We are a start-up that makes steel bushes, and we still check every one by eye.
We need a floor-standing camera inspection cell that looks at each bush and sorts it as good or reject.

1. Two cells a year. The first must be at work on our line this season, so use catalogue parts that can be had quickly and leave room for changes.
2. The bush is 30 mm outside, 20 mm in the bore, 12 mm high and weighs 37 g. Whatever carries it must take 2 kg, bush and holder together.
3. The camera judges the bore, the upper face and the outer edge. At most a tenth of the face may be hidden, and our overhead lamps must not change the result.
4. At least ten bushes a minute.
5. Bushes arrive in filled tubes, 35 mm outside and 31 mm inside; later a feeder will end in the same tube. Good ones go into our crate on the floor, 270 x 310 x 170 mm. At least 250 rejects must be held apart from them.
6. No more than 1,900 mm long, 800 mm deep and 1,800 mm high without loose leads, and 350 kg.
7. Supplies: one 120 V, 15 A socket, with 200 W for the cell, and dry shop air at 6 bar through a 10 mm hose. Indoor use.
8. Nobody may reach a moving part (ISO 13857, ISO 14120). Opening anything that is used daily must stop the motion, and restarting must take a deliberate press. Both supplies must be separable, and the air lockable. The setter needs a live picture with the motion off.
9. The cell carries a 14-inch monitor from our stock: 324 wide, 330 deep, 303 mm high, 9.5 kg. People will lean on the front of its support with 200 N.
10. A mid-priced machine. The maker builds custom machines, has no budget for dies or moulds, and puts one fitter on each cell.

## Design

## What ten bushes a minute asks for

Six seconds a bush is slow enough to handle one at a time. The bush weighs 0.4 N, so forces come from the moving machinery. The cases that size things are 2 kg stopped at speed, the push that holds a bush flat, and a 200 N hand on the monitor.

## One line in, one hole out

| Choice | Taken | Set aside, and why |
|---|---|---|
| Transfer | Straight shuttle, 300 mm stroke | A dial with the same 300 mm between stations sweeps at least 340 mm with its 40 mm nests, and needs an indexer. |
| Drive | Air cylinders | Electric axes would do, but add four motors and drives for moves with only two positions each. |
| Unloading | Draw the floor away and let the bush drop | A gripper adds grip, lift and traverse. The price of dropping is possible nicks. |
| Floor under the camera | Steel deck with a window over opal glass | Bushes sliding on bare glass could scratch the picture's background. |

The shuttle takes the lowest bush from a tube magazine and slides it onto the deck. Three fingers press it flat and the camera looks. A flap is set, the deck withdraws 100 mm, and the bush falls through the table. It drops into the reject box, or runs down a trough and spout to the crate.

Held only by the magazine's 12 mm deep socket, a long filled tube could topple onto someone. A bracket on the hood's left side therefore holds it again 220 mm higher, in a 36 mm hole that leaves the 35 mm tube 0.5 mm of play all round. A 630 mm tube still ends below 1,800 mm and holds 52 bushes, five minutes' work.

## Seeing the whole bush

The nest is 31.5 mm wide, so a bush can sit 0.75 mm off centre. The deck's 25 mm window still shows the whole 20 mm bore and still carries the bush. Each finger is 3 mm wide and covers the outer 2.5 mm of the face: 3 x 3 x 2.5 = 22.5 mm² of 393 mm², about 6%. It also hides about a tenth of the outer edge.

A closed hood shades the station. A ring light shows face and edge; a backlight shows the bore. The camera slides 150 mm on a slotted mast, which puts the lens about 155 to 305 mm above the bush.

## Four air axes at 5 bar

| Axis | Needs | Has |
|---|---|---|
| Feed, bore 25 | 4.5 kg to 0.5 m/s in 0.1 s: 23 N | 245 N out, 206 N home |
| Clamp, bore 16 | 4 N to lift about 0.4 kg | 101 N down, 86 N up |
| Gate, bore 16 | about 0.8 kg to 0.3 m/s in 0.05 s: 5 N | 86 N opening |
| Flap, bore 16, lever 40 | flap and bush level: 0.08 N m | 3.0 N m at its weakest end |

The feed's moving mass is estimated at 2.5 kg plus the 2 kg load. Its shock absorbers take 0.5 x 4.5 x 0.5² + 245 x 0.009 = 2.8 J of their 5 J. The cylinder pushes 65 mm beside the rail: 245 x 0.065 = 16 N m, or about 230 N on each of two blocks 70 mm apart. The rail is rated at 11.4 kN.

The clamp pushes 65 mm from its guide. That puts 101 x 65 / 34.5 / 2 = 95 N on each bush, about 1 MPa. The shut gate settles through a 0.05 mm gap onto acetal ways, which then carry this push instead of its rods.

All flow controls throttle both ways, because a vented cylinder would otherwise lurch on its first stroke.

## Falling to the right place

The flap swings 60 degrees and starts at reject. The chute floor slopes 30 degrees. The trough (25) and spout (22) are flatter, so they carry slide tape. Light bands across both outlets confirm where each bush went. The spout is part of the reject box, and both draw out together.

## Frame and made pieces

The frame is 50 x 50 x 3 tube. If all 300 kg lay evenly on the two 1,340 mm top rails, each would see 1,470 x 1.34 / 8 = 246 N m, about 44 MPa at a section with a bush hole. The 12 mm top plate is a heavy base (83 kg) and thick enough to tap. The slide, gate and mast share one milled plate, so its holes set their places, not the weldment.

At two a year nothing earns a die or a mould.

| Pieces | Material | Process and what it asks |
|---|---|---|
| Legs, rails | S235 tube | Sawn, drilled, welded; square ends |
| Top plate, guard borders | S235 plate | Laser-cut; flat outlines |
| Mesh | DC01, 1.5 | Punched on a turret |
| Hood, covers, cabinet, most of the reject box | DC01, mostly 1.5 | Laser and brake; straight folds, welded |
| Chute, trough, flap, tube bracket | Stainless 304 | Laser and brake; no paint to chip |
| Tooling plate, shuttle, gate, guides, mast | 6061-T6 | Milled and anodised; few set-ups |
| Nest ring | O1 tool steel | Turned, hardened, ground |
| Gate deck | 450 HB wear steel | Laser-cut, ground |
| Clamp pad, gate ways | Acetal | Milled |

Cylinders, rail, bushes, valves, sensors, camera, ring light and controls are bought. The backlight's LED board is made for the cell.

## Stopping, and starting again

The stop button and switches on the hood, its hatch and the reject box share a two-channel safety relay. It cuts the valves' supply and vents the air; a check valve keeps the clamp up. Camera and lights stay on, so the setter works through the hatch with a live picture. Reset moves nothing; only Start restores the air.

A bush stands 0.5 mm above the shuttle and would strike the stack on the way home. After a stop, the shuttle therefore finishes its stroke and drops its bush to reject.

The magazine's mouth is 120 mm above the shuttle, the distance ISO 13857 asks for a round opening up to 40 mm.

## Leads, assembly and service

Tubes (6 mm) and leads pass through bushed holes and three hangers under the table to the cabinet at the left end. Camera, gate and door leads have slack loops. Two leads are tied to guards that come off: the hatch switch's, which unplugs at the hood, and the magazine sensor's, which passes a grommet in the left cover.

The fitter welds and coats the frame, bolts on the top plate and hangs the chute. The tooling plate follows with slide, ejector, clamp and camera, then cabinet and air parts, most of the piping and wiring, hood, monitor post, covers, tube bracket, monitor, guards and box. The chute unscrews from below without disturbing the slide.

## Check against the brief

| Need | Verdict |
|---|---|
| 1 Two a year, quick | Suits the processes; delivery dates to be confirmed. Room for changes is short: four PLC outputs are free, but an added sensor or axis needs more inputs or valve stations |
| 2 Bush, 2 kg | Met: 2.8 J of 5 J at the stops |
| 3 View | Face met, about 6% hidden; outer edge open, as the fingers must change unless the buyer allows a tenth hidden; lamps and measuring accuracy to be tested |
| 4 Ten a minute | To be tested. Strokes 0.7 + 0.14 + 0.2 + 0.33 + 0.33 + 0.8 s and 0.6 s for the picture make 3.1 s of 6 s |
| 5 Tubes, crate, rejects | Rejects met: stops at 300, 11 kg, about 5 of the box's 39 litres. Long tubes met from 240 to 630 mm: the 35.2 mm socket and the bracket hold them upright, and longer ones would stand above 1,800 mm. The later feeder's tube fits the same socket. Their feeding and the fall into the crate to be tested |
| 6 Size and mass | Size met: 1,703 x 695 x 1,578 mm, or 1,798 mm high with a 630 mm tube. Mass estimated at 300 kg, to be weighed |
| 7 Supplies | Met: monitor 60, vision and camera 26, valve circuit 17, PLC 8 and lights 5 W make 116 W, which leaves 84 W for sensors, safety relay and the supply's losses; air regulated to 5 bar |
| 8 Safety | Stop, padlocked air valve and plug provided; reach distances to be worked out, then tested on the cell. The guards end 345 mm above the floor: if an arm can reach the flap from below, the frame needs a bottom panel with a hole under the catcher |
| 9 Monitor | Met: 200 N on a front corner, 230 mm from the post's axis, gives 46 N m, at most about 26 of S235's 235 MPa in the post |
| 10 Mid price | Not costed; no dies or moulds |

Weak spots, still open:

- A bush falls at least 150 mm to the flap and further to the crate, so nicks must be checked; if any show, the drop needs a soft lining.
- The magazine alone holds 11 bushes, about a minute's work. A long tube's stack also bends the shuttle's 11 mm thick tail: 22 x 335³ / (3 x 69,000 x 6,200) = 0.64 mm. The track lies 0.5 mm below, so the tail rubs and needs a wear strip let into it. The tube is threaded down through its bracket, so whatever stops its lower end may be no wider than the tube. One shorter than 240 mm doesn't reach the bracket and stands in the socket alone, so the buyer must be asked for the tubes' length.
- A stop can scrap one good bush, unless the buyer lets it be fed again.
- Nothing senses a full crate, and bushes that spill over would roll underfoot. The PLC therefore counts the good ones at their light band and stops the cell at 300. They weigh 11 kg, so the crate can still be lifted, and loosely heaped at half density they fill 300 x 0.0085 / 0.5 = 5.1 of its 11 litres. The PLC's program has yet to keep the count through a power cut. Only Start held for 3 s clears it; whoever does that without emptying the crate can still overfill it, so a level sensor must be added. How high the heap stands under the catcher must be checked by filling a crate.

design.py (build123d, millimetres) builds the pieces and their assembly, and ends with product, the parts list, where each made piece names the folder of its shop programs. Its other words: bodies: what moves as one, the first standing still; joins: how the copies of a body hold; joints: a tree, each at 0 in the pose drawn; after: joints that move first; holds_by: the pair that keeps a setting, or hand, or load; lifts_off: kept on by its weight, or free to be pulled out; stops: copies that meet at the end of a range; loops: pins that close a linkage; cables: drawn only; order: each copy with the way it comes from, and how far; show: about six seconds of the product at work; comes_out: pulls right out; beside: lies by the product; yearly: how many are made in a year; spec: the ratings, loads, sizes and flows of such a product; drives: what moves each axis; tools: tool points with their payload. Part 1 of 6:

FILE: design.py
"""Air-driven camera inspection cell: a shuttle feeds bushes under a hooded camera, and a diverter sorts them."""

import math
from collections import namedtuple
from functools import cache

from build123d import *


RIGHT, LEFT, REAR, FRONT, UP, DOWN = (1, 0, 0), (-1, 0, 0), (0, 1, 0), (0, -1, 0), (0, 0, 1), (0, 0, -1)
PITCH = {3: 0.5, 4: 0.7, 5: 0.8, 6: 1, 8: 1.25, 10: 1.5}  # ISO 261 coarse threads
CLEAR = {3: 3.4, 4: 4.5, 5: 5.5, 6: 6.6, 8: 9, 10: 11}  # ISO 273 medium
CLINCH_HOLE = {4: 5.4, 5: 6.4, 6: 8.7}
RIVET_HOLE, RIVET_HEAD = 7, 1  # M5 blind rivet nuts, which give the thin tubes their threads
DRILL_POINT = 0.3  # length of a 118 degree point, in diameters
LEAD_IN = 0.5
DOWEL, SLIP = 6, 0.03  # ISO 2338 pins: pressed into one piece, a slip fit in the other
SHEET, HEAVY_SHEET = 1.5, 2

# Frame and top plate
TUBE, TUBE_WALL, TUBE_R = 50, 3, 4
FRAME_L, FRAME_D = 1440, 520
TABLE_Z, TOP_T, TOP_L = 985, 12, 1480
TOP_Y = (-10, 590)  # rear edge
UNDER_Z = TABLE_Z - TOP_T
FOOT, FOOT_T, ANCHOR_D, ANCHOR_AT = 110, 10, 14, 40
LEG_X, LEG_Y, LEG_L = (FRAME_L - TUBE) / 2, (TUBE / 2, FRAME_D - TUBE / 2), UNDER_Z - FOOT_T
LONG_RAIL_L, CROSS_RAIL_L = FRAME_L - 2 * TUBE, FRAME_D - 2 * TUBE
HIGH_Z, LOW_Z = UNDER_Z - TUBE / 2, 370
MIDDLE_RAIL_X, CABINET_RAIL_Z, VENT_D = -300, (LOW_Z, 795), 4
BUSH_D, BUSH_HOLE, BUSH_THREAD = 17.8, 18, 25
TOP_SCREW_X, CABINET_SCREW_Y = (-615, -205, 205, 615), (120, 400)

# Guards; a cut-out is (left, right, bottom, top) from the middle of the guard's lower edge
GUARD_Z, GUARD_H, GUARD_T, BORDER, GUARD_INSET = 345, 610, 3, 27, 14
MESH_PITCH, DIAMOND = (32, 13), (25, 10)  # expanded metal; the shop has no expanding press, so it is punched
MESH_INSET, MESH_MARGIN = 4, (22, 24)
GUARD_ROWS = (GUARD_INSET, GUARD_H - GUARD_INSET)
Guard = namedtuple("Guard", "length screws cutouts")
FRONT_GUARD = Guard(1420, (-LEG_X, -170, 210, LEG_X), (
    (-52, 86, 508, GUARD_H),  # notch for the hood switch
    (-710, -652, 435, 502),  # notch for the switch's lead
    (-156, 196, BORDER, 443),  # opening for the reject box
    (196, 342, 154, 323)))  # bay for its spout
END_GUARD = Guard(498, (-235, 235), ())
REAR_GUARD, REAR_GUARD_X = Guard(708, (-339, 339), ()), 356  # the rear's two halves
SWITCH_PLATE_T, SWITCH_ARM, SWITCH_PLATE_SCREWS = 5, 30, ((67, 934), (67, 960))
SWITCH_AT, SWITCH_SIZE, SWITCH_SCREW_PITCH, SWITCH_GRIP = (-15, 887), (60, 30, 54), 44, 20
KEY_Y, KEY_SCREW_PITCH = -18, 30
TEE_AT = (-695, 808)

# Hood and covers
HOOD_X, HOOD_Y, HOOD_H, HOOD_R = (-135, 215), (-70, 590), 590, 3
HOOD_W, HOOD_D, HOOD_MID = HOOD_X[1] - HOOD_X[0], HOOD_Y[1] - HOOD_Y[0], sum(HOOD_X) / 2
TUNNEL_Y, TUNNEL_H, SILL_D = (238, 485), 95, 64
HATCH_Y, HATCH_Z, HATCH, HATCH_LAP, HATCH_D = 280, 1355, (380, 330), 25, 14  # the door in the right side, for camera, light, clamp and gate
HATCH_FRONT, HATCH_HINGE_PITCH, HATCH_SWING, HATCH_HANDLE_IN = HATCH_Y - HATCH[0] / 2, 240, 180, 35
MAGNET, MAGNET_OUT, HATCH_SWITCH_Z, ACTUATOR_STANDOFF = (16, HATCH_D - SHEET), 12, 1240, (7.1, 16)
GUARD_SWITCH, GUARD_SWITCH_PITCH, GUARD_SWITCH_GRIP, GUARD_SWITCH_GAP = (26, 36, 13), 22, 8, 4  # on hatch and reject box
CLEAT, CLEAT_T, CLEAT_W, CLEAT_HOLE, CLEAT_Y = 25, 3, 24, 15, (15, 570)
COVER_Y, COVER_H, COVER_FLANGE = (235, 535), 165, 18
COVER_D, COVER_MID = COVER_Y[1] - COVER_Y[0], sum(COVER_Y) / 2
LEFT_COVER_L, RIGHT_COVER_L, COVER_SCREW_END, COVER_SCREW_Y = 415, 485, 40, COVER_D / 2 + 11
HANDLE_PITCH, HANDLE_Z, TOP_HANDLE_X = 128, 85, -270
GROMMET_HOLE, GROMMET_BORE, LOOP_X = 16, 12, -265
TUBE_BRACKET_Z, TUBE_BRACKET, TUBE_BRACKET_T, TUBE_BRACKET_HOLE = 1400, (60, 120, 56), 3, 36  # holds a long tube of 35 above the magazine
TUBE_BRACKET_SCREWS, TUBE_BRACKET_SCREW_Z = (40, 30), 30

# Reject box and spout
BOX_X, BOX_Y, BOX_Z = 20, 2, LOW_Z + TUBE / 2
BOX_W, BOX_D, BOX_H, BOX_BORDER, BOX_FRAME_T, BOX_LAP = 340, 348, 365, 30, 3, 10
BODY_W = 316  # behind the frame, which hides its two lugs
SPOUT_Z, SPOUT_REACH, SPOUT_W, SPOUT_SLOPE, SPOUT_FRONT_H = 185, 160, 140, 22, 72
SPOUT_REAR_H, BAFFLE_Y = 20, 65
TAPE_W, TAPE_T, SPOUT_TAPE_L, TROUGH_TAPE_L = 70, 0.5, 160, 230  # on the two slopes that are too flat for steel on steel
BOX_GUIDE_L, BOX_STOP, BOX_PLAY = 290, (15, 30, 10), 2
BOX_SWITCH_AT, BOX_SWITCH_PLATE, BOX_SWITCH_OFF = (15 - BODY_W / 2, 53), (25, 5, 75), 5
CATCHER_AT, CATCHER_W, CATCHER_WALLS, CATCHER_H = (442, 60), 90, (70, 157), 294  # past the spout's end, over the middle of the crate
CATCHER_FOOT, CATCHER_SCREW_X = (60, 48), (-58, -22)

# Monitor stand
POST_AT, POST, POST_TOP = (-595, 290), 30, 1273
FLANGE, FLANGE_T, FLANGE_SCREWS = (80, 110), 8, (56, 86)
TRAY, TRAY_RIM, TRAY_TURN, TRAY_SHIFT = (340, 370), 45, 30, 30
TRAY_PLATE, TRAY_PLATE_T = 180, 5

# Cabinet and what stands on it
CABINET_X, CABINET_Y, CABINET_Z = -FRAME_L / 2, 320, 150
CABINET_D, CABINET_W, CABINET_H, RIM = 205, 610, 760, 45
CABINET_FACE, CABINET_FRONT, ROOF_Z = CABINET_X - CABINET_D, CABINET_Y - CABINET_W / 2, CABINET_Z + CABINET_H
DOOR_W, DOOR_H, DOOR_D, DOOR_Z = 560, 710, 26, CABINET_Z + CABINET_H / 2
GASKET_T, GASKET_W, GASKET_OUT, GASKET_SQUEEZE = 6, 18, 3, 2
DOOR_OUT = DOOR_D + GASKET_T - GASKET_SQUEEZE
DOOR_CLAMP_Y, DOOR_CLAMP_Z, DOOR_CLAMP_X, DOOR_CLAMP_W, DOOR_CLAMP_T = 31, (240, 530, 820), (-7, 22), 24, 3
HINGE_Z, HINGE_D, HINGE_OFF, DOOR_SWING = (290, 770), 12, (7, 9), 149
BUTTON_HOLE = 22.3  # IEC 60947-5-1
BUTTONS = {"Stop": (-767, 864), "Reset": (-872, 864), "Start": (-826, 808)}
PANEL, PANEL_Z, PANEL_SCREWS, STANDOFF_L = (500, 620), 515, (450, 570), 16
DIN_L, DIN_ROWS, DUCT_ROWS, DIN_SCREW_X = 420, (205, 5, -195), (105, -95), (-180, 0, 180)
EARTH_STUDS = {"cord": (-195, 290, 90), "strip": (-70, 290, 270), "frame": (70, 290, 90), "cabinet": (-130, -290, 270), "door": (-190, -290, 270)}  # on the panel, and the lug's way
Module = namedtuple("Module", "x row width height depth ways")
MODULES = {  # on EN 60715 rails
    "Breaker": Module(-170, 0, 36, 85, 70, 2), "Contactor": Module(-110, 0, 45, 80, 85, 4), "Power supply": Module(-40, 0, 40, 125, 113, 4),
    "Safety relay": Module(30, 0, 22.5, 100, 115, 3), "Terminal strip": Module(0, 1, 360, 70, 72, 36),
    "PLC": Module(-100, 2, 150, 90, 85, 18), "Vision processor": Module(100, 2, 130, 130, 110, 8)}
SIGNAL_PLUG, SIGNAL_PORTS = (15, 35), {"video": (-20, 60), "camera": (20, 46)}  # in the vision processor's lower face, along the rail and off the panel
BACK_GLAND_Y, BACK_GLAND_Z, FLOOR_GLAND = (170, 250, 330, 450, 410), 865, (-765, 60)
ROOF_GLANDS, MAINS_GLAND = ((-885, 335), (-780, 450), (-780, 500)), (-850, 580)
VALVE_PLATE, VALVE_PLATE_T, VALVE_PLATE_SCREWS, MANIFOLD_AT = (100, 180), 8, (80, 160), (-860, 215)
MANIFOLD, MANIFOLD_SCREW_PITCH, VALVE_PITCH, VALVE_H, VALVE_PORTS = (64, 120, 25), 104, 22, 27, 19
VALVE_Y = [(k - 1.5) * VALVE_PITCH for k in range(4)]
VALVE_SCREWS = ((-23, -4), (23, 4))
AIR_BRACKET_AT, AIR_BRACKET, AIR_BRACKET_T, AIR_BRACKET_SCREWS = (-705, 358), (60, 50, 30), 5, ((-18, 34), (18, 34))  # its foot
REGULATOR_X, REGULATOR_Z, REGULATOR, REGULATOR_SCREW_PITCH = -80, 120, 40, 26
SHUT_OFF, SHUT_OFF_NECK = (36, 40), 6
DUMP_AT, DUMP, DUMP_SCREWS = (-700, 150), (60, 44, 44), ((-23, -15), (23, 15))
JUNCTION_AT, JUNCTION, JUNCTION_SCREW_PITCH = (-150, 125), (180, 50, 20), 164
CHECK_AT, CHECK, CHECK_SCREWS, CHECK_PORTS = (85, 140), (64, 34, 20), ((-24, -10), (24, -10)), ((-21, 6), (-7, 6), (21, 6), (7, 6))
HANGER_X, HANGER_Y, HANGER_D, HANGER_W, HANGER_FOOT, HANGER_SCREW = (-600, -350, -20), (143, 263), 62, 24, 22, 13
JUNCTION_PORTS = [((k % 6 - 2.5) * 24, 12 if k < 6 else -12) for k in range(12)]

# Cylinders to ISO 6432. "ends": how far the rod is out at the two ends of its work; short of the stroke's ends, a stop or the part holds it
Ram = namedtuple("Ram", "bore stroke ends barrel cap_d cap_l nose_d nose_l rod_d rod_pitch tip pivot eye_w pin_d eye_r port_d port_pitch")
FEED_TRAVEL, CLAMP_TRAVEL, EJECTOR_TRAVEL, DIVERTER_TRAVEL = 300, 21, 100, 40
FEED_RAM = Ram(25, 320, (10, 10 + FEED_TRAVEL), 26.5, 30, 17, 22, 22, 10, 1.25, 50, 396, 16, 8.1, 12, 9.73, 0.907)
CLAMP_RAM, DIVERTER_RAM, EJECTOR_RAM = (Ram(16, stroke, (spare, spare + travel), 17.3, 20, 12, 16, 17, 6, 1, 38, 60 + stroke, 11.8, 6.05, 8, 5, 0.8)
                                        for stroke, spare, travel in ((25, 0, CLAMP_TRAVEL), (50, 5, DIVERTER_TRAVEL), (125, 0, EJECTOR_TRAVEL)))
NOSE_PITCH, ROD_GRIP, REED_IN, REED_H, AIR_BAR = 1.5, 10, 14, 6, 5

# Feed slide; sizes along x and y count from the camera's axis, heights from the tooling plate
STATION_X, LINE_Y, BED_T = 75, 295, 15
BED_Z = TABLE_Z + BED_T
PART_D, PART_BORE, PART_H, PARTS_WAITING = 30, 20, 12, 5
LOAD_X = -FEED_TRAVEL
BED_X, BED_Y, BED_STEM = (-335, 215), (-53, 133), (150, -100)
BED_SCREWS, BED_DOWELS = ((-322, 50), (-322, 123), (204, 62), (204, 123), (-63, -88), (63, -88)), ((-290, 62), (165, 62))
DROP_D, DOWEL_SLOT = 60, (9, 8.5)
RAIL_X, RAIL_Y, RAIL_L, RAIL_H, RAIL_PITCH = -55, 95, 460, 28, 60
RAIL_SCREW_X = [(k - 3.5) * RAIL_PITCH for k in range(8)]
CARRIAGE_X, CARRIAGE_L, CARRIAGE_Y, CARRIAGE_T = -205, 140, (-42, 27), 20
BLOCK_PITCH, BLOCK_SCREW_PITCH, LUG_L, LUG_W, LUG_AHEAD, LUG_NECK_Y = 70, 26, 21, 30, 30, (25, 46)
FEED_Y, FEED_X, FEED_Z = 160, -212, RAIL_H + CARRIAGE_T / 2
BRACKET_T, FEED_FOOT, FEED_FOOT_SCREWS = 4, (46, 42), ((-27, -13), (-27, 13))
TAIL_BRACKET, TAIL_SCREW_Y = (22, 50), (24, 40)
STOP, STOP_SCREW_PITCH, ABSORBER_COLLAR, REST_PAD_H = (20, 40, 50), 27, (16, 15), 5
STOP_REACH = ABSORBER_COLLAR[1] + STOP[0] / 2
STOP_X = (CARRIAGE_X - CARRIAGE_L / 2 - REST_PAD_H - STOP_REACH, CARRIAGE_X + CARRIAGE_L / 2 + FEED_TRAVEL + REST_PAD_H + STOP_REACH)
SHUTTLE_Z, SHUTTLE_T, SHUTTLE_W, SHUTTLE_X, SHUTTLE_TAB = RAIL_H + CARRIAGE_T, 11, 56, (-318, 115), (35, 76)
SHUTTLE_SCREWS, SHUTTLE_DOWELS = ((45, 64), (105, 64)), ((63, 64), (87, 64))
TRACK_H, TRACK_X, TRACK_Y, TRACK_RAMP = SHUTTLE_Z - 0.5, (-330, -35.5), (-50, 20), (6, 0.8)
TRACK_SCREWS, TRACK_DOWELS = ((-250, -30), (-155, -30), (-60, -30)), ((-225, -30), (-85, -30))
HOLDER, HOLDER_FOOT_Y, HOLDER_GAP, HOLDER_SCREWS = (60, (-50, 26), 44), -30, PART_H + 1, ((-20, -40), (20, -40))
MAGAZINE_BORE, MAGAZINE_SPIGOT, MAGAZINE_SEAT, MAGAZINE_D, MAGAZINE_NECK = 31, 36, 12, 42, 39
MAGAZINE_L = 100  # keeps a finger 120 from the shuttle, to ISO 13857
MAGAZINE_SOCKET = (35.2, 12)  # takes a 35 x 2 tube: a filled stick, or the drop tube of a bowl feeder
MAGAZINE_SHOULDER = TABLE_Z + COVER_H - 0.5 - (BED_Z + TRACK_H + HOLDER[2] - MAGAZINE_SEAT)
KEEPER, KEEPER_SCREW_PITCH = (80, 54), 66
NEST_D, NEST_T, NEST_TIGHT, NEST_RELIEF, NEST_MOUTH = 40, 8, 0.08, 34, 1
NEST_BORE = MAGAZINE_BORE + 0.5  # whatever passes the magazine drops in and out, burred or oversize
MAGAZINE_SENSOR_Z = HOLDER_GAP + 9

# Guide unit, the same for clamp and ejector
GUIDE, GUIDE_WEB, GUIDE_SLOT, GUIDE_ROD_PITCH = (45, 100, 30), 20, 34, 56
NUT_SLOT = (12, 36)
GUIDE_SCREWS, GUIDE_DOWELS = [(x, y) for x in (7, 38) for y in (-43, 43)], ((22.5, -43), (22.5, 43))
ROD_D, ROD_PLAY, ROD_SOCKET, SLEEVE_D, SLEEVE_L = 10, 0.04, 8, 14, 10
EJECTOR_ROD_L, CLAMP_ROD_L, COLLAR_L, STOP_COLLAR = 175, 90, 10, (24, 9)
DECK_T, DECK_DROP, DECK_WINDOW, DECK_SCREWS = 3.5, 0.3, 25, [(x, y) for x in (-27, 39) for y in (-30, 30)]
GATE_X, GATE_W, GATE_SLAB, GATE_YOKE, GATE_TOP, GATE_LIFT = (-35, 47), 76, 20, 22, TRACK_H - DECK_DROP - DECK_T, 3
EJECTOR_X = GATE_X[1] - ROD_GRIP + EJECTOR_RAM.tip + EJECTOR_TRAVEL - GUIDE_WEB
WAY_X, WAY_Y, WAY_W, WAY_H, WAY_RAMP, WAY_SCREW_X = (-33, 18), 44, 24, GATE_TOP - GATE_SLAB - 0.05, (10, 1.5), (-23, 2)
GLASS_D, GLASS_T, GLASS_RING, GLASS_BED = 56, 3, (52, 2), 1.6
LIGHT_WELL, GATE_GLAND_Z, GATE_GLAND_THREAD, CLIP_Z = 15, -9, 7, 85
BOARD_D, BOARD_T, BOARD_SCREWS, BOARD_HOLE, BOARD_LEAD = 50, 1.6, ((-20, 0), (20, 0)), 3.2, (0, -19)
PAD_T, PAD_WINDOW, PAD_SCREW_PITCH, FINGER_W, FINGER_R, TOE = 7, 42, 46, 3, 12.5, (2, 1)
ARM_T, ARM_YOKE, ARM_W, ARM_BORE = 14, (76, 24), 60, 44
ARM_Z = TRACK_H + PART_H + CLAMP_TRAVEL + PAD_T + TOE[1]  # the part drops 0.3 to the gate, and the clamp follows within its stroke
CLAMP_Z = ARM_Z + ARM_T - ROD_GRIP + CLAMP_RAM.tip - GUIDE_WEB

# Mast, camera and ring light
MAST, MAST_Y, MAST_SCREW_X, MAST_DOWEL_X = (100, 20, 475), -80, 36, 16
CLAMP_Y = MAST_Y + GUIDE[2] / 2
LENS_Z, LENS_L, CAMERA, CAMERA_TRAVEL = 290, 45, (44, 75), 150
LIGHT_D, LIGHT_BORE, LIGHT_H, LIGHT_STANDOFF_L = 90, 40, 16, 30
LIGHT_Z = LENS_Z - 5  # round the lens's nose: the focus and iris rings stand free above it
BRACKET_Z, CAMERA_BRACKET = LIGHT_Z + LIGHT_H + LIGHT_STANDOFF_L, (60, -MAST_Y - CAMERA[0] / 2, 50)
TONGUE, SLOT_W, CAMERA_SCREW_X, LIGHT_SCREWS = (11.9, 10, 40), 12, 14, ((-23, -33), (23, -33))
KNOB_Z = BRACKET_Z + CAMERA_BRACKET[2] / 2

# Chute and diverter; x and y lie in the cheeks' plane, from the flap's shaft
PIVOT_X, PIVOT_Z, SWING, LEVER_R = 72, 855, 60, 40
CHUTE_W, CHEEK_T, CHUTE_BOTTOM, CHUTE_SLOPE = 70, 5, -85, 30
CHUTE_TOP, CHUTE_FALL = UNDER_Z - CHEEK_T - PIVOT_Z, math.tan(math.radians(CHUTE_SLOPE))
THROAT_X, THROAT_Y, REJECT_X, OUTLET_X, FLOOR_START = (-49, 42), 55, -68, (128, 200), (0, -12)
CHUTE_FLANGE, CHUTE_SCREWS, CHUTE_MOUTH, CHEEK_LAND = (120, 204), (66, 180), 66, 8
CHEEK_Z, CHEEK_BOTTOM, KEY_WAY = CHUTE_W / 2 + CHEEK_T, CHUTE_BOTTOM - 5, 10
CHUTE_SENSORS = (((REJECT_X + FLOOR_START[0]) / 2, -68), (sum(OUTLET_X) / 2, -95))  # each band of light spans its outlet to within half a part's thickness
BAND_SENSOR, BAND_SLOT, BAND_SCREWS = (70, (-8, 22), 21), (62, 6), ((-28, 11), (28, 11))
FLAP, FLAP_T, FLAP_SEAT, FLAP_SCREW_Z = (66, -8, 80), 3, 2.5, (-20, 20)
FLAP_FLAT = FLAP[0] + 0.4
FLANGED_BUSH, END_PLAY, LEVER_T, LEVER_HUB, LEVER_W, SPRING_PIN = (16, 22, 3), 0.2, 10, 20, 14, 4
LEVER_Z = CHEEK_Z + FLANGED_BUSH[2] + END_PLAY
SHAFT_Z = (-LEVER_Z - COLLAR_L - 1, LEVER_Z + LEVER_T + 1)
BALL_W, ROD_END_L, WASHER_T = 9, 30, 1.6
RAM_Z = LEVER_Z + LEVER_T + WASHER_T + BALL_W / 2
CRANK = (-LEVER_R * math.sin(math.radians(SWING / 2)), -LEVER_R * math.cos(math.radians(SWING / 2)))
RAM_X = CRANK[0] - ROD_END_L + ROD_GRIP - DIVERTER_RAM.tip - DIVERTER_RAM.ends[0]
RAM_PIVOT = (RAM_X - DIVERTER_RAM.pivot, CRANK[1])
PIVOT_POST, SHOULDER_L = (14, 10), 12
BUFFER_D, BUFFER_CORE, BUFFER_L, BUFFER_ALONG = 14, 8, 15, 26
BUFFERS = [tuple(Vector(side * (LEVER_W + BUFFER_D) / 2, -BUFFER_ALONG).rotate(Axis.Z, side * SWING / 2))[:2] for side in (-1, 1)]
SHIELD, SHIELD_AT, SHIELD_T, SHIELD_H, SHIELD_SCREWS, SHIELD_SLOT = (104, 78), (-10, -19), 1, 30, ((-48, 5), (30, 5)), (-42.5, -30.5)
TROUGH_W, TROUGH_H, TROUGH_L, TROUGH_SLOPE, TROUGH_Y = 80, 80, 237, 25, -143

# Ways through the top plate for tubes and leads: x, y, diameter
FEED_WAY, HOOD_WAY, EJECTOR_WAY = (-430, 390, 50), (170, 140, 50), (340, 380, 50)
LOOP_WAY, AIR_WAY = (-232, 195, 16), (-620, 125, 16)
WIDE_WAYS, NARROW_WAYS = (FEED_WAY, HOOD_WAY, EJECTOR_WAY), (LOOP_WAY, AIR_WAY)


def on(x, y, z, up=UP, across=None):
    """A place whose z axis points along up."""
    return Location(Plane((x, y, z), x_dir=across or (REAR if up[0] else RIGHT), z_dir=up))


def spots(points, z=0):
    return [Pos(x, y, z) for x, y in points]


def grid(pitch_x, pitch_y):
    return [(x * pitch_x / 2, y * pitch_y / 2) for x in (-1, 1) for y in (-1, 1)]


def ring_of_three(radius):
    return [(radius * math.cos(math.radians(a)), radius * math.sin(math.radians(a))) for a in (90, 210, 330)]


def within(place, places):
    return [place * p for p in places]


def seen_from(place, places):
    return within(place.inverse(), places)


def raised(places, z):
    return [p * Pos(0, 0, z) for p in places]


def behind(places, z):
    """The same holes, seen from the far side of a wall z thick."""
    return [p * Pos(0, 0, -z) * Rot(180, 0, 0) for p in places]


# Where the main groups stand
BED = Pos(STATION_X, LINE_Y, BED_Z)
CARRIAGE = BED * Pos(CARRIAGE_X, RAIL_Y, RAIL_H)
REST_PADS = [CARRIAGE * on(side * CARRIAGE_L / 2, 0, CARRIAGE_T / 2, way) for side, way in ((-1, LEFT), (1, RIGHT))]
SHUTTLE = BED * Pos(LOAD_X, 0, SHUTTLE_Z)
MAGAZINE = BED * Pos(LOAD_X, 0, TRACK_H)
GATE = BED * Pos(0, 0, GATE_TOP)
ARM = BED * Pos(0, 0, ARM_Z)
MAST_FOOT = BED * Pos(0, MAST_Y, 0)
LIGHT = BED * Pos(0, 0, LIGHT_Z)
CAMERA_SEAT = BED * on(0, MAST_Y, KNOB_Z, FRONT)
EJECTOR_GUIDE = BED * Pos(EJECTOR_X, 0, GUIDE[2] / 2)
CLAMP_GUIDE = BED * on(0, CLAMP_Y, CLAMP_Z, REAR, UP)
GUIDES = (EJECTOR_GUIDE, CLAMP_GUIDE)
CHUTE = on(PIVOT_X, LINE_Y, PIVOT_Z, FRONT)
FLAP_AT_REST = CHUTE * Rot(0, 0, -SWING / 2)
FLAP_FACE = FLAP_AT_REST * on(-FLAP_SEAT, 0, 0, LEFT)
CHUTE_EYES = [CHUTE * on(x, y, -CHEEK_Z, DOWN) for x, y in CHUTE_SENSORS]
FEED_NOSE = BED * on(FEED_X, FEED_Y, FEED_Z, RIGHT)
EJECTOR_NOSE, CLAMP_NOSE = (guide * on(GUIDE_WEB, 0, 0, LEFT, FRONT) for guide in GUIDES)
DIVERTER_NOSE = CHUTE * on(RAM_X, CRANK[1], RAM_Z, RIGHT, DOWN)
FEED_FOOT_AT = BED * Pos(FEED_X, FEED_Y, -BED_T)
TAIL_AT = FEED_FOOT_AT * Pos(-FEED_RAM.pivot, FEED_RAM.eye_w / 2, 0)
HOOD = Pos(HOOD_MID, HOOD_Y[0], TABLE_Z)
SILL = HOOD * Pos(0, SHEET, 0)
HOOD_SIDES = [on(x, sum(HOOD_Y) / 2, TABLE_Z, RIGHT) for x in (HOOD_X[0], HOOD_X[1] - SHEET)]
HATCH_AT = on(HOOD_X[1] + HATCH_D, HATCH_Y, HATCH_Z, LEFT)
TUBE_BRACKET_AT = Pos(HOOD_X[0], LINE_Y, TUBE_BRACKET_Z)
MAGNET_SEAT = on(HOOD_X[1], HATCH_FRONT - MAGNET_OUT, HATCH_Z, RIGHT)
COVERS = (Pos(HOOD_X[0] - LEFT_COVER_L / 2, COVER_MID, TABLE_Z), Pos(HOOD_X[1] + RIGHT_COVER_L / 2, COVER_MID, TABLE_Z))
BOX = Pos(BOX_X, BOX_Y, BOX_Z)
CATCHER = Pos(*CATCHER_AT, BOX_Z + RIVET_HEAD)
GUARD_SWITCH_APART = GUARD_SWITCH[0] + GUARD_SWITCH_GAP
GUARD_SENSORS = [on(HOOD_X[1] - SHEET, HATCH_FRONT - GUARD_SWITCH[0] / 2, HATCH_SWITCH_Z, LEFT),
                 BOX * on(BOX_SWITCH_AT[0] - GUARD_SWITCH_APART, BOX_D + GUARD_SWITCH[2], BOX_SWITCH_AT[1], FRONT)]
ACTUATORS = [GUARD_SENSORS[0] * Pos(GUARD_SWITCH_APART, 0, ACTUATOR_STANDOFF[1] - HATCH_D - SHEET), BOX * on(BOX_SWITCH_AT[0], BOX_D, BOX_SWITCH_AT[1], REAR)]
BOX_SWITCH_FOOT = GUARD_SENSORS[1] * on(-BOX_SWITCH_OFF, -BOX_SWITCH_AT[1], -BOX_SWITCH_PLATE[1] / 2, REAR)
HANDLES = [COVERS[1] * on(0, -COVER_D / 2, HANDLE_Z, FRONT), on(HOOD_X[1] + HATCH_D, HATCH_FRONT + HATCH_HANDLE_IN, HATCH_Z, RIGHT, UP), Pos(TOP_HANDLE_X, COVER_MID, TABLE_Z + COVER_H)]
KEEPER_AT = Pos(STATION_X + LOAD_X, LINE_Y, TABLE_Z + COVER_H)
TRAY_AT = Pos(*POST_AT, POST_TOP) * Rot(0, 0, TRAY_TURN) * Pos(0, TRAY_SHIFT, 0)
SHELL = Pos(CABINET_X, CABINET_Y, CABINET_Z + SHEET)
ROOF, CABINET_FLOOR = Pos(CABINET_X, CABINET_Y, ROOF_Z), on(CABINET_X, CABINET_Y, CABINET_Z, DOWN)
BACK_PANEL = on(CABINET_X - STANDOFF_L, CABINET_Y, PANEL_Z, LEFT, FRONT)
PANEL_FACE = BACK_PANEL * Pos(0, 0, HEAVY_SHEET)
VALVE_PLATE_AT = Pos(*MANIFOLD_AT, ROOF_Z)
MANIFOLD_FOOT = VALVE_PLATE_AT * Pos(0, 0, VALVE_PLATE_T)
VALVES = [MANIFOLD_FOOT * Pos(0, y, MANIFOLD[2]) for y in VALVE_Y]
AIR_BRACKET_FOOT = Pos(*AIR_BRACKET_AT, TABLE_Z)
REGULATOR_AT = AIR_BRACKET_FOOT * Pos(REGULATOR_X, -REGULATOR / 2, REGULATOR_Z)
DUMP_FOOT, CHECK_FOOT = Pos(*DUMP_AT, TABLE_Z), Pos(*CHECK_AT, TABLE_Z)
HANGERS = [on(x, sum(HANGER_Y) / 2, UNDER_Z, DOWN) for x in HANGER_X]
CHUTE_SEAT = on(STATION_X, LINE_Y, UNDER_Z, DOWN)
SHIELD_TOP = CHUTE * on(*SHIELD_AT, CHEEK_Z + SHIELD_H + SHIELD_T, DOWN)
JUNCTION_SEAT = on(*JUNCTION_AT, UNDER_Z, DOWN)
SWITCH_SEAT = on(SWITCH_AT[0], -RIVET_HEAD, SWITCH_AT[1], FRONT)
KEY_SEAT = on(SWITCH_AT[0], KEY_Y, TABLE_Z, DOWN)
GUARDS = [(FRONT_GUARD, on(0, 0, GUARD_Z, FRONT)), (END_GUARD, on(FRAME_L / 2, FRAME_D / 2, GUARD_Z, RIGHT)),
          *((REAR_GUARD, on(side * REAR_GUARD_X, FRAME_D, GUARD_Z, REAR, LEFT)) for side in (-1, 1))]
CLEATS = [Pos(x, y, TABLE_Z) * Rot(0, 0, turn) for x, turn in zip(HOOD_X, (180, 0)) for y in CLEAT_Y]

# Where holes meet faces, shared by the pieces that they join
TOP_HOLES = [Pos(x, y, TABLE_Z) for x in TOP_SCREW_X for y in LEG_Y]
CABINET_HOLES = [on(CABINET_X, y, z, LEFT) for z in CABINET_RAIL_Z for y in CABINET_SCREW_Y]
GUARD_HOLES = [place * Pos(x, y, 0) for guard, place in GUARDS for x in guard.screws for y in GUARD_ROWS]
COVER_HOLES = [place * p for place, length in zip(COVERS, (LEFT_COVER_L, RIGHT_COVER_L)) for p in spots(grid(length - 2 * COVER_SCREW_END, 2 * COVER_SCREW_Y))]
CLEAT_HOLES = [place * Pos(CLEAT_HOLE, 0, 0) for place in CLEATS]
CLEAT_WALL_HOLES = [place * on(0, 0, CLEAT_HOLE, RIGHT) for place in CLEATS]
TUBE_BRACKET_HOLES = [TUBE_BRACKET_AT * on(0, y, TUBE_BRACKET_SCREW_Z + z, LEFT) for y, z in grid(*TUBE_BRACKET_SCREWS)]
POST_HOLES = within(Pos(*POST_AT, TABLE_Z), spots(grid(*FLANGE_SCREWS)))
CHUTE_HOLES = within(CHUTE_SEAT, spots(grid(*CHUTE_SCREWS)))
SHIELD_HOLES = within(CHUTE, spots(SHIELD_SCREWS, CHEEK_Z))
GUARD_SWITCH_SCREWS = [(0, side * GUARD_SWITCH_PITCH / 2) for side in (-1, 1)]
SENSOR_HOLES, ACTUATOR_HOLES = ([within(place, spots(GUARD_SWITCH_SCREWS)) for place in places] for places in (GUARD_SENSORS, ACTUATORS))
ACTUATOR_STANDOFFS = [hole * Pos(0, 0, -ACTUATOR_STANDOFF[1]) for hole in ACTUATOR_HOLES[0]]
CATCHER_HOLES = [Pos(CATCHER_AT[0] + x, LEG_Y[0], BOX_Z) for x in CATCHER_SCREW_X]
KEEPER_HOLES = [KEEPER_AT * Pos(side * KEEPER_SCREW_PITCH / 2, 0, 0) for side in (-1, 1)]
BAND_HOLES = [eye * Pos(x, y, 0) for eye in CHUTE_EYES for x, y in BAND_SCREWS]
FLAP_HOLES = [FLAP_FACE * Pos(0, y, FLAP_T) for y in FLAP_SCREW_Z]
HANGER_HALF = (HANGER_Y[1] - HANGER_Y[0]) / 2
HANGER_HOLES = [hanger * Pos(0, side * (HANGER_HALF + HANGER_SCREW), 0) for hanger in HANGERS for side in (-1, 1)]
WAYS = [BED * Pos(0, side * WAY_Y, 0) for side in (-1, 1)]
WAY_HOLES = [way * Pos(x, 0, 0) for way in WAYS for x in WAY_SCREW_X]
GATE_GLAND_HOLE = on(0, -GATE_W / 2, GATE_GLAND_Z, FRONT)
CLIP_HOLE = MAST_FOOT * on(MAST[0] / 2, -MAST[1] / 2, CLIP_Z, RIGHT, DOWN)
PAD_HOLES = [on(x, y, -PAD_T, DOWN) for x, y in grid(PAD_SCREW_PITCH, PAD_SCREW_PITCH)]
DIN_HOLES = [Pos(x, y, 0) for y in DIN_ROWS + DUCT_ROWS for x in DIN_SCREW_X]
RAM_FOOT_HOLES = within(FEED_FOOT_AT, spots(FEED_FOOT_SCREWS)) + [TAIL_AT * Pos(0, y, 0) for y in TAIL_SCREW_Y]
STOP_HOLES = [BED * Pos(x, RAIL_Y + side * STOP_SCREW_PITCH / 2, 0) for x in STOP_X for side in (-1, 1)]
RAIL_HOLES = [BED * Pos(RAIL_X + x, RAIL_Y, 0) for x in RAIL_SCREW_X]
BLOCK_HOLES = [Pos(side * BLOCK_PITCH / 2 + x, y, 0) for side in (-1, 1) for x, y in grid(BLOCK_SCREW_PITCH, BLOCK_SCREW_PITCH)]
MAST_HOLES, MAST_DOWELS = ([MAST_FOOT * on(side * x, -MAST[1] / 2, 0, DOWN) for side in (-1, 1)] for x in (MAST_SCREW_X, MAST_DOWEL_X))
GUIDE_HOLES, GUIDE_PINS = ([within(guide, spots(points, -GUIDE[2] / 2)) for guide in GUIDES] for points in (GUIDE_SCREWS, GUIDE_DOWELS))
KEY_HOLES = [KEY_SEAT * Pos(side * KEY_SCREW_PITCH / 2, 9, 0) for side in (-1, 1)]
SWITCH_HOLES = [SWITCH_SEAT * Pos(side * SWITCH_SCREW_PITCH / 2, -12, 0) for side in (-1, 1)]
SWITCH_PLATE_HOLES = [on(x, 0, z, FRONT) for x, z in SWITCH_PLATE_SCREWS]
TEE_HOLE = on(TEE_AT[0], 0, TEE_AT[1], FRONT)
JUNCTION_HOLES = [JUNCTION_SEAT * Pos(side * JUNCTION_SCREW_PITCH / 2, 0, 0) for side in (-1, 1)]
HANDLE_HOLES = [[handle * Pos(side * HANDLE_PITCH / 2, 0, 0) for side in (-1, 1)] for handle in HANDLES]
BUTTON_HOLES = {name: on(x, CABINET_FRONT, z, FRONT) for name, (x, z) in BUTTONS.items()}
DOOR_CLAMP_HOLES = [on(CABINET_FACE, DOOR_CLAMP_Y, z, LEFT) for z in DOOR_CLAMP_Z]
STANDOFF_HOLES = within(BACK_PANEL, spots(grid(*PANEL_SCREWS), -STANDOFF_L))
ROOF_HOLES = within(VALVE_PLATE_AT, spots(grid(*VALVE_PLATE_SCREWS)))
AIR_BRACKET_HOLES = within(AIR_BRACKET_FOOT, spots(AIR_BRACKET_SCREWS))
BACK_HOLES, TOP_GLAND_HOLES = [on(CABINET_X, y, BACK_GLAND_Z, RIGHT) for y in BACK_GLAND_Y], spots(ROOF_GLANDS, ROOF_Z)
GLAND_HOLES = [*BACK_HOLES[:-1], *TOP_GLAND_HOLES[:-1], on(*FLOOR_GLAND, CABINET_Z, DOWN)]
SPLIT_GLAND_HOLES = [BACK_HOLES[-1], TOP_GLAND_HOLES[-1]]  # hole and lock nut pass the plugs of the camera's and the video cable, and the gland's halves close round it
LOOP_Z = BED_Z + TRACK_H + MAGAZINE_SENSOR_Z
LOOP_HOLE = on(LOOP_X, COVER_Y[0], LOOP_Z, FRONT)


# Features. Holes start at z = 0 of each place and run down its z axis.

def block(x, y, z, mode=Mode.ADD):
    """A box between pairs of coordinates; a single number is a centred width."""
    x, y, z = (sorted(s) if isinstance(s, tuple) else (-s / 2, s / 2) for s in (x, y, z))
    with Locations((x[0], y[0], z[0])):
        Box(x[1] - x[0], y[1] - y[0], z[1] - z[0], align=Align.MIN, mode=mode)


def disc(d, z0, z1, mode=Mode.ADD):
    with Locations((0, 0, (z0 + z1) / 2)):
        Cylinder(d / 2, abs(z1 - z0), mode=mode)


def hexagon(across_flats, z0, z1):
    with BuildPart() as prism:
        with BuildSketch(Plane.XY.offset(z0)):
            RegularPolygon(across_flats / 2, 6, major_radius=False)
        extrude(amount=z1 - z0)
    return prism.part


@cache
def turned(*profile):
    """A solid of revolution about z from (radius, z) corners."""
    with BuildPart() as body:
        with BuildSketch(Plane.XZ):
            Polygon(*profile, align=None)
        revolve(axis=Axis.Z)
    return body.part


def sink(places, *profile):
    with Locations(*places):
        add(turned((0, 0), *profile), mode=Mode.SUBTRACT)


def drilled(places, d, depth):
    sink(places, (d / 2, 0), (d / 2, -depth), (0, -depth))


def counterbored(places, d, head, head_depth, depth):
    sink(places, (head / 2, 0), (head / 2, -head_depth), (d / 2, -head_depth), (d / 2, -depth), (0, -depth))


def countersunk(places, m, depth):
    head, d = 2.24 * m, CLEAR[m]  # ISO 10642
    sink(places, (head / 2, 0), (d / 2, (d - head) / 2), (d / 2, -depth), (0, -depth))


def tapped(places, m, depth):
    """A blind thread, drilled three pitches deeper."""
    core, floor = round(m - PITCH[m], 1), depth + 3 * PITCH[m]
    sink(places, (m / 2, 0), (m / 2, -depth), (core / 2, -depth), (core / 2, -floor), (0, -floor - DRILL_POINT * core))


def ream_drill(d):
    return round(d - 0.16, 1) if d < 13 else d - 0.5


def reamed(places, d, depth, blind=False):
    mouth = ((d / 2 + LEAD_IN, 0), (d / 2, -LEAD_IN), (d / 2, -depth))
    core = ream_drill(d)
    sink(places, *mouth, *(((core / 2, -depth), (core / 2, -depth - 1), (0, -depth - 1 - DRILL_POINT * core)) if blind else ((0, -depth),)))


def round_corners(sketch, radius, *points):
    fillet([sketch.vertices().sort_by_distance((x, y, 0))[0] for x, y in points], radius)


def strip(line, t, r=None):
    """The section of a folded sheet: the metal lies left of the line, and each bend has the inner radius r."""
    r, points = r or t, [Vector(p) for p in line]
    ways = [(b - a).normalized() for a, b in zip(points, points[1:])]
    normals = [Vector(-w.Y, w.X) for w in (ways[0], *ways, ways[-1])]
    back = [p + (a + b) * (t / (1 + a.dot(b))) for p, a, b in zip(points, normals, normals[1:])]
    with BuildSketch() as section:
        Polygon(*points, *back[::-1], align=None)
        for k in range(1, len(points) - 1):
            outer, inner = (points[k], back[k]) if ways[k - 1].cross(ways[k]).Z > 0 else (back[k], points[k])
            fillet(section.vertices().sort_by_distance(outer)[0], r + t)
            fillet(section.vertices().sort_by_distance(inner)[0], r)
    return section.sketch


def fold(plane, line, t, width, r=None):
    extrude(plane * strip(line, t, r), amount=width / 2, both=True)


def plate(size_x, size_y, t, corner, at=(0, 0)):
    with BuildSketch() as outline:
        with Locations(at):
            RectangleRounded(size_x, size_y, corner)
    extrude(outline.sketch, amount=t)


def square_tube(plane, side, length):
    with BuildSketch() as section:
        RectangleRounded(side, side, TUBE_R)
        RectangleRounded(side - 2 * TUBE_WALL, side - 2 * TUBE_WALL, TUBE_R - TUBE_WALL, mode=Mode.SUBTRACT)
    extrude(plane * section.sketch, amount=length / 2, both=True)


def angle_bar(length):
    with BuildSketch() as section:
        Polygon((0, 0), (CLEAT, 0), (CLEAT, CLEAT_T), (CLEAT_T, CLEAT_T), (CLEAT_T, CLEAT), (0, CLEAT), align=None)
    extrude(Plane.XZ * section.sketch, amount=length / 2, both=True)


def pan(size_x, size_y, depth, t):
    """A sheet with four flanges folded up; the corners stay 0.3 open."""
    bend = 2 * t
    block(size_x - 2 * bend, size_y - 2 * bend, (0, t))
    for turn in range(4):
        across, along = (size_x, size_y) if turn % 2 == 0 else (size_y, size_x)
        fold(Plane.XZ.rotated((0, 0, 90 * turn)), ((0, 0), (across / 2, 0), (across / 2, depth)), t, along - 2 * bend)
        with Locations(Rot(0, 0, 90 * turn)):
            block((across / 2 - t, across / 2), along - 2 * t - 0.6, (bend + 1, depth))


def channel(width, length, t, walls):
    """A floor along z with a wall folded up on each side; the walls are given by their upper corners (z, y)."""
    bend = 2 * t
    extrude(strip(((-width / 2, bend + 1), (-width / 2, 0), (width / 2, 0), (width / 2, bend + 1)), t), amount=length, dir=UP)
    for x, corners in zip((-width / 2 + t, width / 2), walls):
        with BuildSketch() as wall:
            Polygon((0, bend + 1), (length, bend + 1), *corners, align=None)
        extrude(Plane((x, 0, 0), x_dir=UP, z_dir=LEFT) * wall.sketch, amount=t, dir=LEFT)


# Frame

def make_foot():
    with BuildPart() as foot:
        plate(FOOT, FOOT, FOOT_T, 6)
        drilled([Pos(ANCHOR_AT, -ANCHOR_AT, FOOT_T)], ANCHOR_D, FOOT_T)  # M12 anchor
    return foot.part


LEG_MID = FOOT_T + LEG_L / 2
GUARD_SCREW_Z = [GUARD_Z + row for row in GUARD_ROWS]


def make_left_leg():
    with BuildPart() as leg:
        square_tube(Plane.XY, TUBE, LEG_L)
        drilled([on(0, -TUBE / 2, z - LEG_MID, FRONT) for z in (*GUARD_SCREW_Z, TEE_AT[1])], RIVET_HOLE, TUBE_WALL)
    return leg.part


def make_rear_leg():
    with BuildPart() as leg:
        square_tube(Plane.XY, TUBE, LEG_L)
        drilled([on(0, TUBE / 2, z - LEG_MID, REAR) for z in GUARD_SCREW_Z], RIVET_HOLE, TUBE_WALL)
    return leg.part


def make_right_leg():
    """Turned a quarter turn, it is the rear right leg too."""
    with BuildPart() as leg:
        square_tube(Plane.XY, TUBE, LEG_L)
        drilled([on(0, -TUBE / 2, z - LEG_MID, FRONT) for z in GUARD_SCREW_Z], RIVET_HOLE, TUBE_WALL)
        drilled([on(TUBE / 2, 0, z - LEG_MID, RIGHT) for z in GUARD_SCREW_Z], RIVET_HOLE, TUBE_WALL)
    return leg.part


def long_rail(y, z, bushes):
    """A long rail with holes for the rivet nuts of what is screwed to it."""
    middle = Pos(0, y, z)
    holes = [p for p in seen_from(middle, GUARD_HOLES + SWITCH_PLATE_HOLES + CATCHER_HOLES) if abs(p.position.X) < LONG_RAIL_L / 2 and math.hypot(p.position.Y, p.position.Z) < TUBE]
    with BuildPart() as rail:
        square_tube(Plane.YZ, TUBE, LONG_RAIL_L)
        drilled(holes, RIVET_HOLE, TUBE_WALL)
        if bushes:
            drilled([Pos(x, 0, TUBE / 2) for x in TOP_SCREW_X], BUSH_HOLE, TUBE)
    return rail.part


def make_top_front_rail():
    return long_rail(LEG_Y[0], HIGH_Z, True)


def make_top_rear_rail():
    return long_rail(LEG_Y[1], HIGH_Z, True)


def make_low_front_rail():
    return long_rail(LEG_Y[0], LOW_Z, False)


def make_low_rear_rail():
    return long_rail(LEG_Y[1], LOW_Z, False)


def make_cross_rail():
    with BuildPart() as rail:
        square_tube(Plane.XZ, TUBE, CROSS_RAIL_L)
        drilled([on(0, 0, -TUBE / 2, DOWN)], VENT_D, TUBE_WALL)
    return rail.part


def make_cabinet_rail():
    with BuildPart() as rail:
        add(make_cross_rail())
        drilled([on(-TUBE / 2, y - FRAME_D / 2, 0, LEFT) for y in CABINET_SCREW_Y], BUSH_HOLE, TUBE)
    return rail.part


def bar_outline(d, z0, z1, edge=LEAD_IN):
    """The outside of a plain round with both ends chamfered, from the bottom up."""
    return (d / 2 - edge, z0), (d / 2, z0 + edge), (d / 2, z1 - edge), (d / 2 - edge, z1)


def bore_outline(d, z0, z1, edge=LEAD_IN):
    return (d / 2 + edge, z0), (d / 2, z0 + edge), (d / 2, z1 - edge), (d / 2 + edge, z1)


def lathe_body(outside, inside=None):
    add(turned(*outside, *(inside or ((0, outside[0][1]), (0, outside[-1][1])))[::-1]))


BUSH_OUTSIDE = bar_outline(BUSH_D, -TUBE, 0, 1)


def make_weld_bush():
    """A long M10 nut that is welded through a rail and dressed flush."""
    with BuildPart() as bush:
        lathe_body(BUSH_OUTSIDE)
        counterbored([Pos()], 10 - PITCH[10], 10, BUSH_THREAD, TUBE)
    return bush.part


def make_box_guide():
    """Stands on one leg; the other steers the reject box and holds its lug down."""
    with BuildPart() as guide:
        angle_bar(BOX_GUIDE_L)
    return guide.part


def make_box_stop():
    """Two stand behind the box, two are its lugs, and two hang under the guides: the tipping box is caught there, and comes out only if it is lifted level."""
    with BuildPart() as bar:
        block(*BOX_STOP)
    return bar.part


def make_box_switch_plate():
    width, thick, high = BOX_SWITCH_PLATE
    with BuildPart() as bar:
        block(width, thick, (0, high))
        drilled(seen_from(BOX_SWITCH_FOOT, SENSOR_HOLES[1]), 4, thick)  # M4
    return bar.part


def make_top_plate():
    def top(places):
        return [Pos(p.position.X, p.position.Y, TOP_T) for p in places]

    with BuildPart() as table:
        plate(TOP_L, TOP_Y[1] - TOP_Y[0], TOP_T, 8, (0, sum(TOP_Y) / 2))
        for x, y, d in ((STATION_X, LINE_Y, DROP_D), *WIDE_WAYS, *NARROW_WAYS):
            drilled([Pos(x, y, TOP_T)], d, TOP_T)
        countersunk(top(TOP_HOLES), 10, TOP_T)
        drilled(top(POST_HOLES + within(BED, spots(BED_SCREWS))), 8, TOP_T)  # M8
        drilled(top(RAM_FOOT_HOLES + CHUTE_HOLES + AIR_BRACKET_HOLES), 6, TOP_T)  # M6
        drilled(top(COVER_HOLES + CLEAT_HOLES + JUNCTION_HOLES + HANGER_HOLES + within(DUMP_FOOT, spots(DUMP_SCREWS)) + within(CHECK_FOOT, spots(CHECK_SCREWS))), 5, TOP_T)  # M5
        reamed(top(within(BED, spots(BED_DOWELS))), DOWEL, TOP_T)
    return table.part


def make_cable_hanger():
    """Carries the tubes and leads under the top plate."""
    half, foot = HANGER_HALF, HANGER_HALF + HANGER_FOOT
    with BuildPart() as hanger:
        fold(Plane.YZ, ((foot, HEAVY_SHEET), (half, HEAVY_SHEET), (half, HANGER_D), (-half, HANGER_D), (-half, HEAVY_SHEET), (-foot, HEAVY_SHEET)), HEAVY_SHEET, HANGER_W)
        drilled([Pos(0, side * (half + HANGER_SCREW), HEAVY_SHEET) for side in (-1, 1)], 6, HEAVY_SHEET)
    return hanger.part


# Guards

def guard_outline(guard, inset, cutouts):
    """The guard's face, drawn in by inset at every edge."""
    with BuildSketch() as face:
        with Locations((0, GUARD_H / 2)):
            Rectangle(guard.length - 2 * inset, GUARD_H - 2 * inset)
        for left, right, bottom, top in cutouts:
            with Locations((left - inset, bottom - inset)):
                Rectangle(right - left + 2 * inset, top - bottom + 2 * inset, align=Align.MIN, mode=Mode.SUBTRACT)
    return face.sketch


def guard_screws(guard):
    return [(x, y) for x in guard.screws for y in GUARD_ROWS]


def guard_border(guard):
    with BuildPart() as border:
        with BuildSketch() as face:
            add(guard_outline(guard, 0, guard.cutouts))
            round_corners(face, 3, *((side * guard.length / 2, y) for side in (-1, 1) for y in (0, GUARD_H)))
            add(guard_outline(guard, BORDER, guard.cutouts), mode=Mode.SUBTRACT)
        extrude(amount=GUARD_T)
        drilled(spots(guard_screws(guard), GUARD_T), CLEAR[6], GUARD_T)
    return border.part


def mesh_outline(guard):
    """The mesh stops at the sides of the box's opening: none lies behind the strip under it."""
    return guard_outline(guard, MESH_INSET, [(a, b, 0 if c == BORDER else c, d) for a, b, c, d in guard.cutouts])


def diamonds(guard):
    """The middles of the mesh's openings, row by row."""
    (pitch_x, pitch_y), (side, rim) = MESH_PITCH, MESH_MARGIN
    rows, columns = int((GUARD_H / 2 - rim) / pitch_y * 2), int((guard.length / 2 - side) / pitch_x * 2)
    field = [(i * pitch_x / 2, (GUARD_H + j * pitch_y) / 2) for j in range(-rows, rows + 1) for i in range(-columns, columns + 1) if (i + j) % 2 == 0]
    return [(x, y) for x, y in field if not any(a - side < x < b + side and c - rim < y < d + rim for a, b, c, d in guard.cutouts)]


DIAMOND_CORNERS = ((DIAMOND[0] / 2, 0), (0, DIAMOND[1] / 2), (-DIAMOND[0] / 2, 0), (0, -DIAMOND[1] / 2))


def guard_mesh(guard):
    openings = [Wire.make_polygon([(x + u, y + v) for u, v in DIAMOND_CORNERS]) for x, y in diamonds(guard)]
    holes = [Wire.make_circle(CLEAR[6] / 2, Plane((x, y, 0))) for x, y in guard_screws(guard)]
    field = Face(mesh_outline(guard).face().outer_wire(), openings + holes)
    with BuildPart() as mesh:
        extrude(field, amount=SHEET, dir=UP, clean=False)
    return mesh.part


def make_front_border():
    return guard_border(FRONT_GUARD)


def make_end_border():
    return guard_border(END_GUARD)

def make_rear_border():
    return guard_border(REAR_GUARD)


def make_front_mesh():
    return guard_mesh(FRONT_GUARD)


def make_end_mesh():
    return guard_mesh(END_GUARD)


def make_rear_mesh():
    return guard_mesh(REAR_GUARD)


def make_switch_plate():
    arm, low, high = SWITCH_PLATE_SCREWS[0][0] - SWITCH_AT[0], -SWITCH_SIZE[2] / 2 - 2, SWITCH_SIZE[2] / 2
    left, top, half = -SWITCH_SIZE[0] / 2, UNDER_Z - 3 - SWITCH_AT[1], SWITCH_ARM / 2
    with BuildPart() as holder:
        with BuildSketch() as outline:
            Polygon((left, low), (arm + half, low), (arm + half, top), (arm - half, top), (arm - half, high), (left, high), align=None)
            fillet(outline.vertices(), 4)
        extrude(amount=SWITCH_PLATE_T)
        drilled([Pos(x - SWITCH_AT[0], z - SWITCH_AT[1], SWITCH_PLATE_T) for x, z in SWITCH_PLATE_SCREWS], CLEAR[5], SWITCH_PLATE_T)
        drilled(seen_from(SWITCH_SEAT * Pos(0, 0, -SWITCH_PLATE_T), SWITCH_HOLES), 4, SWITCH_PLATE_T)  # M4
        drilled([Pos(0, -12, SWITCH_PLATE_T)], 12, SWITCH_PLATE_T)  # the switch's lead
    return holder.part


# Hood and covers

def arch_plate(width, height, corner):
    """The outline of a wall that closes a folded arch."""
    with BuildSketch() as outline:
        Rectangle(width, height, align=(Align.CENTER, Align.MIN))
        fillet(outline.vertices().group_by(Axis.Y)[-1], corner)
    return outline.sketch


def make_hood_wrapper():
    with BuildPart() as wrapper:
        fold(Plane.YZ, ((HOOD_D, 0), (HOOD_D, HOOD_H), (0, HOOD_H), (0, 0)), SHEET, HOOD_W, HOOD_R)
    return wrapper.part


def make_hood_left_side():
    middle = sum(HOOD_Y) / 2
    with BuildPart() as side:
        extrude(arch_plate(HOOD_D - 2 * SHEET, HOOD_H - SHEET, HOOD_R), amount=SHEET)
        block(tuple(y - middle for y in TUNNEL_Y), (0, TUNNEL_H), (0, SHEET), Mode.SUBTRACT)
        drilled([Pos(y - middle, CLEAT_HOLE, SHEET) for y in CLEAT_Y], CLINCH_HOLE[5], SHEET)
        drilled(seen_from(HOOD_SIDES[0], TUBE_BRACKET_HOLES), CLINCH_HOLE[5], SHEET)  # on the right side, these fall in the hatch's opening
    return side.part


def make_hood_right_side():
    with BuildPart() as side:
        add(make_hood_left_side())
        with BuildSketch():
            with Locations((HATCH_Y - sum(HOOD_Y) / 2, HATCH_Z - TABLE_Z)):
                RectangleRounded(*HATCH, 20)
        extrude(amount=SHEET, mode=Mode.SUBTRACT)
        drilled(seen_from(HOOD_SIDES[1], SENSOR_HOLES[0]), CLINCH_HOLE[4], SHEET)
        drilled(seen_from(HOOD_SIDES[1], [MAGNET_SEAT]), CLEAR[4], SHEET)
    return side.part


def make_hatch():
    """The working door: hinged at the rear, held shut by a magnet, and watched by a safety switch."""
    with BuildPart() as hatch:
        pan(HATCH[0] + 2 * HATCH_LAP, HATCH[1] + 2 * HATCH_LAP, HATCH_D, SHEET)
        drilled(seen_from(HATCH_AT, HANDLE_HOLES[1]), CLEAR[5], SHEET)
        drilled(seen_from(HATCH_AT, behind(ACTUATOR_STANDOFFS, 0)), ACTUATOR_STANDOFF[0], SHEET)
    return hatch.part


def make_hood_sill():
    """Closes the overhang from below."""
    with BuildPart() as sill:
        block(HOOD_W - 2 * SHEET, (0, SILL_D), (0, SHEET))
        drilled(seen_from(SILL, KEY_HOLES), CLINCH_HOLE[4], SHEET)
    return sill.part


def make_hood_cleat():
    with BuildPart() as cleat:
        angle_bar(CLEAT_W)
        drilled([Pos(CLEAT_HOLE, 0, CLEAT_T), on(CLEAT_T, 0, CLEAT_HOLE, RIGHT)], CLEAR[5], CLEAT_T)
    return cleat.part


def make_tube_bracket():
    """Keeps a long tube upright in the magazine's socket."""
    (width, reach, high), t = TUBE_BRACKET, TUBE_BRACKET_T
    with BuildPart() as bracket:
        fold(Plane.XZ, ((-40, 0), (0, 0), (0, high)), t, width)
        plate(reach - 15, width, t, 20, (-(reach + 15) / 2, 0))  # the arm, with a rounded end
        drilled([Pos(STATION_X + LOAD_X - HOOD_X[0], 0, t)], TUBE_BRACKET_HOLE, t)
        drilled(seen_from(TUBE_BRACKET_AT, raised(TUBE_BRACKET_HOLES, t)), CLEAR[5], t)
    return bracket.part


def cover_arch(length):
    half, foot = COVER_D / 2, COVER_D / 2 + COVER_FLANGE
    fold(Plane.YZ, ((foot, SHEET), (half, SHEET), (half, COVER_H), (-half, COVER_H), (-half, SHEET), (-foot, SHEET)), SHEET, length)
    drilled(spots(grid(length - 2 * COVER_SCREW_END, 2 * COVER_SCREW_Y), SHEET), 6, SHEET)


def make_left_cover():
    with BuildPart() as cover:
        cover_arch(LEFT_COVER_L)
        drilled(seen_from(COVERS[0], [KEEPER_AT]), MAGAZINE_D + 2, SHEET)
        drilled(seen_from(COVERS[0], KEEPER_HOLES), CLINCH_HOLE[4], SHEET)
        drilled(seen_from(COVERS[0], HANDLE_HOLES[2]), CLEAR[5], SHEET)
        drilled(seen_from(COVERS[0], [LOOP_HOLE]), GROMMET_HOLE, SHEET)
    return cover.part


def make_right_cover():
    with BuildPart() as cover:
        cover_arch(RIGHT_COVER_L)
        drilled(seen_from(COVERS[1], HANDLE_HOLES[0]), CLEAR[5], SHEET)
    return cover.part


def make_cover_end():
    with BuildPart() as end:
        extrude(arch_plate(COVER_D - 2 * SHEET, COVER_H - SHEET, SHEET), amount=SHEET)
    return end.part


# Reject box

def make_box_frame():
    with BuildPart() as frame:
        with BuildSketch():
            RectangleRounded(BOX_W, BOX_H, 2)
            RectangleRounded(BOX_W - 2 * BOX_BORDER, BOX_H - 2 * BOX_BORDER, 2, mode=Mode.SUBTRACT)
        extrude(amount=BOX_FRAME_T)
    return frame.part


def make_box_panel():
    with BuildPart() as panel:
        plate(BOX_W - 2 * (BOX_BORDER - BOX_LAP), BOX_H - 2 * (BOX_BORDER - BOX_LAP), SHEET, 3)
    return panel.part


def make_box_floor():
    with BuildPart() as floor:
        fold(Plane.YZ, ((BOX_FRAME_T, 0), (BOX_D, 0), (BOX_D, BOX_H)), SHEET, BODY_W - 2 * SHEET)
        drilled(seen_from(BOX, ACTUATOR_HOLES[1]), CLINCH_HOLE[4], SHEET)
    return floor.part


def make_box_side():
    with BuildPart() as side:
        with BuildSketch() as outline:
            Rectangle(BOX_D - BOX_FRAME_T, BOX_H, align=Align.MIN)
            round_corners(outline, 2 * SHEET, (BOX_D, 0), (BOX_D, BOX_H))
        extrude(amount=SHEET)
    return side.part


SPOUT_SIN, SPOUT_COS = math.sin(math.radians(SPOUT_SLOPE)), math.cos(math.radians(SPOUT_SLOPE))
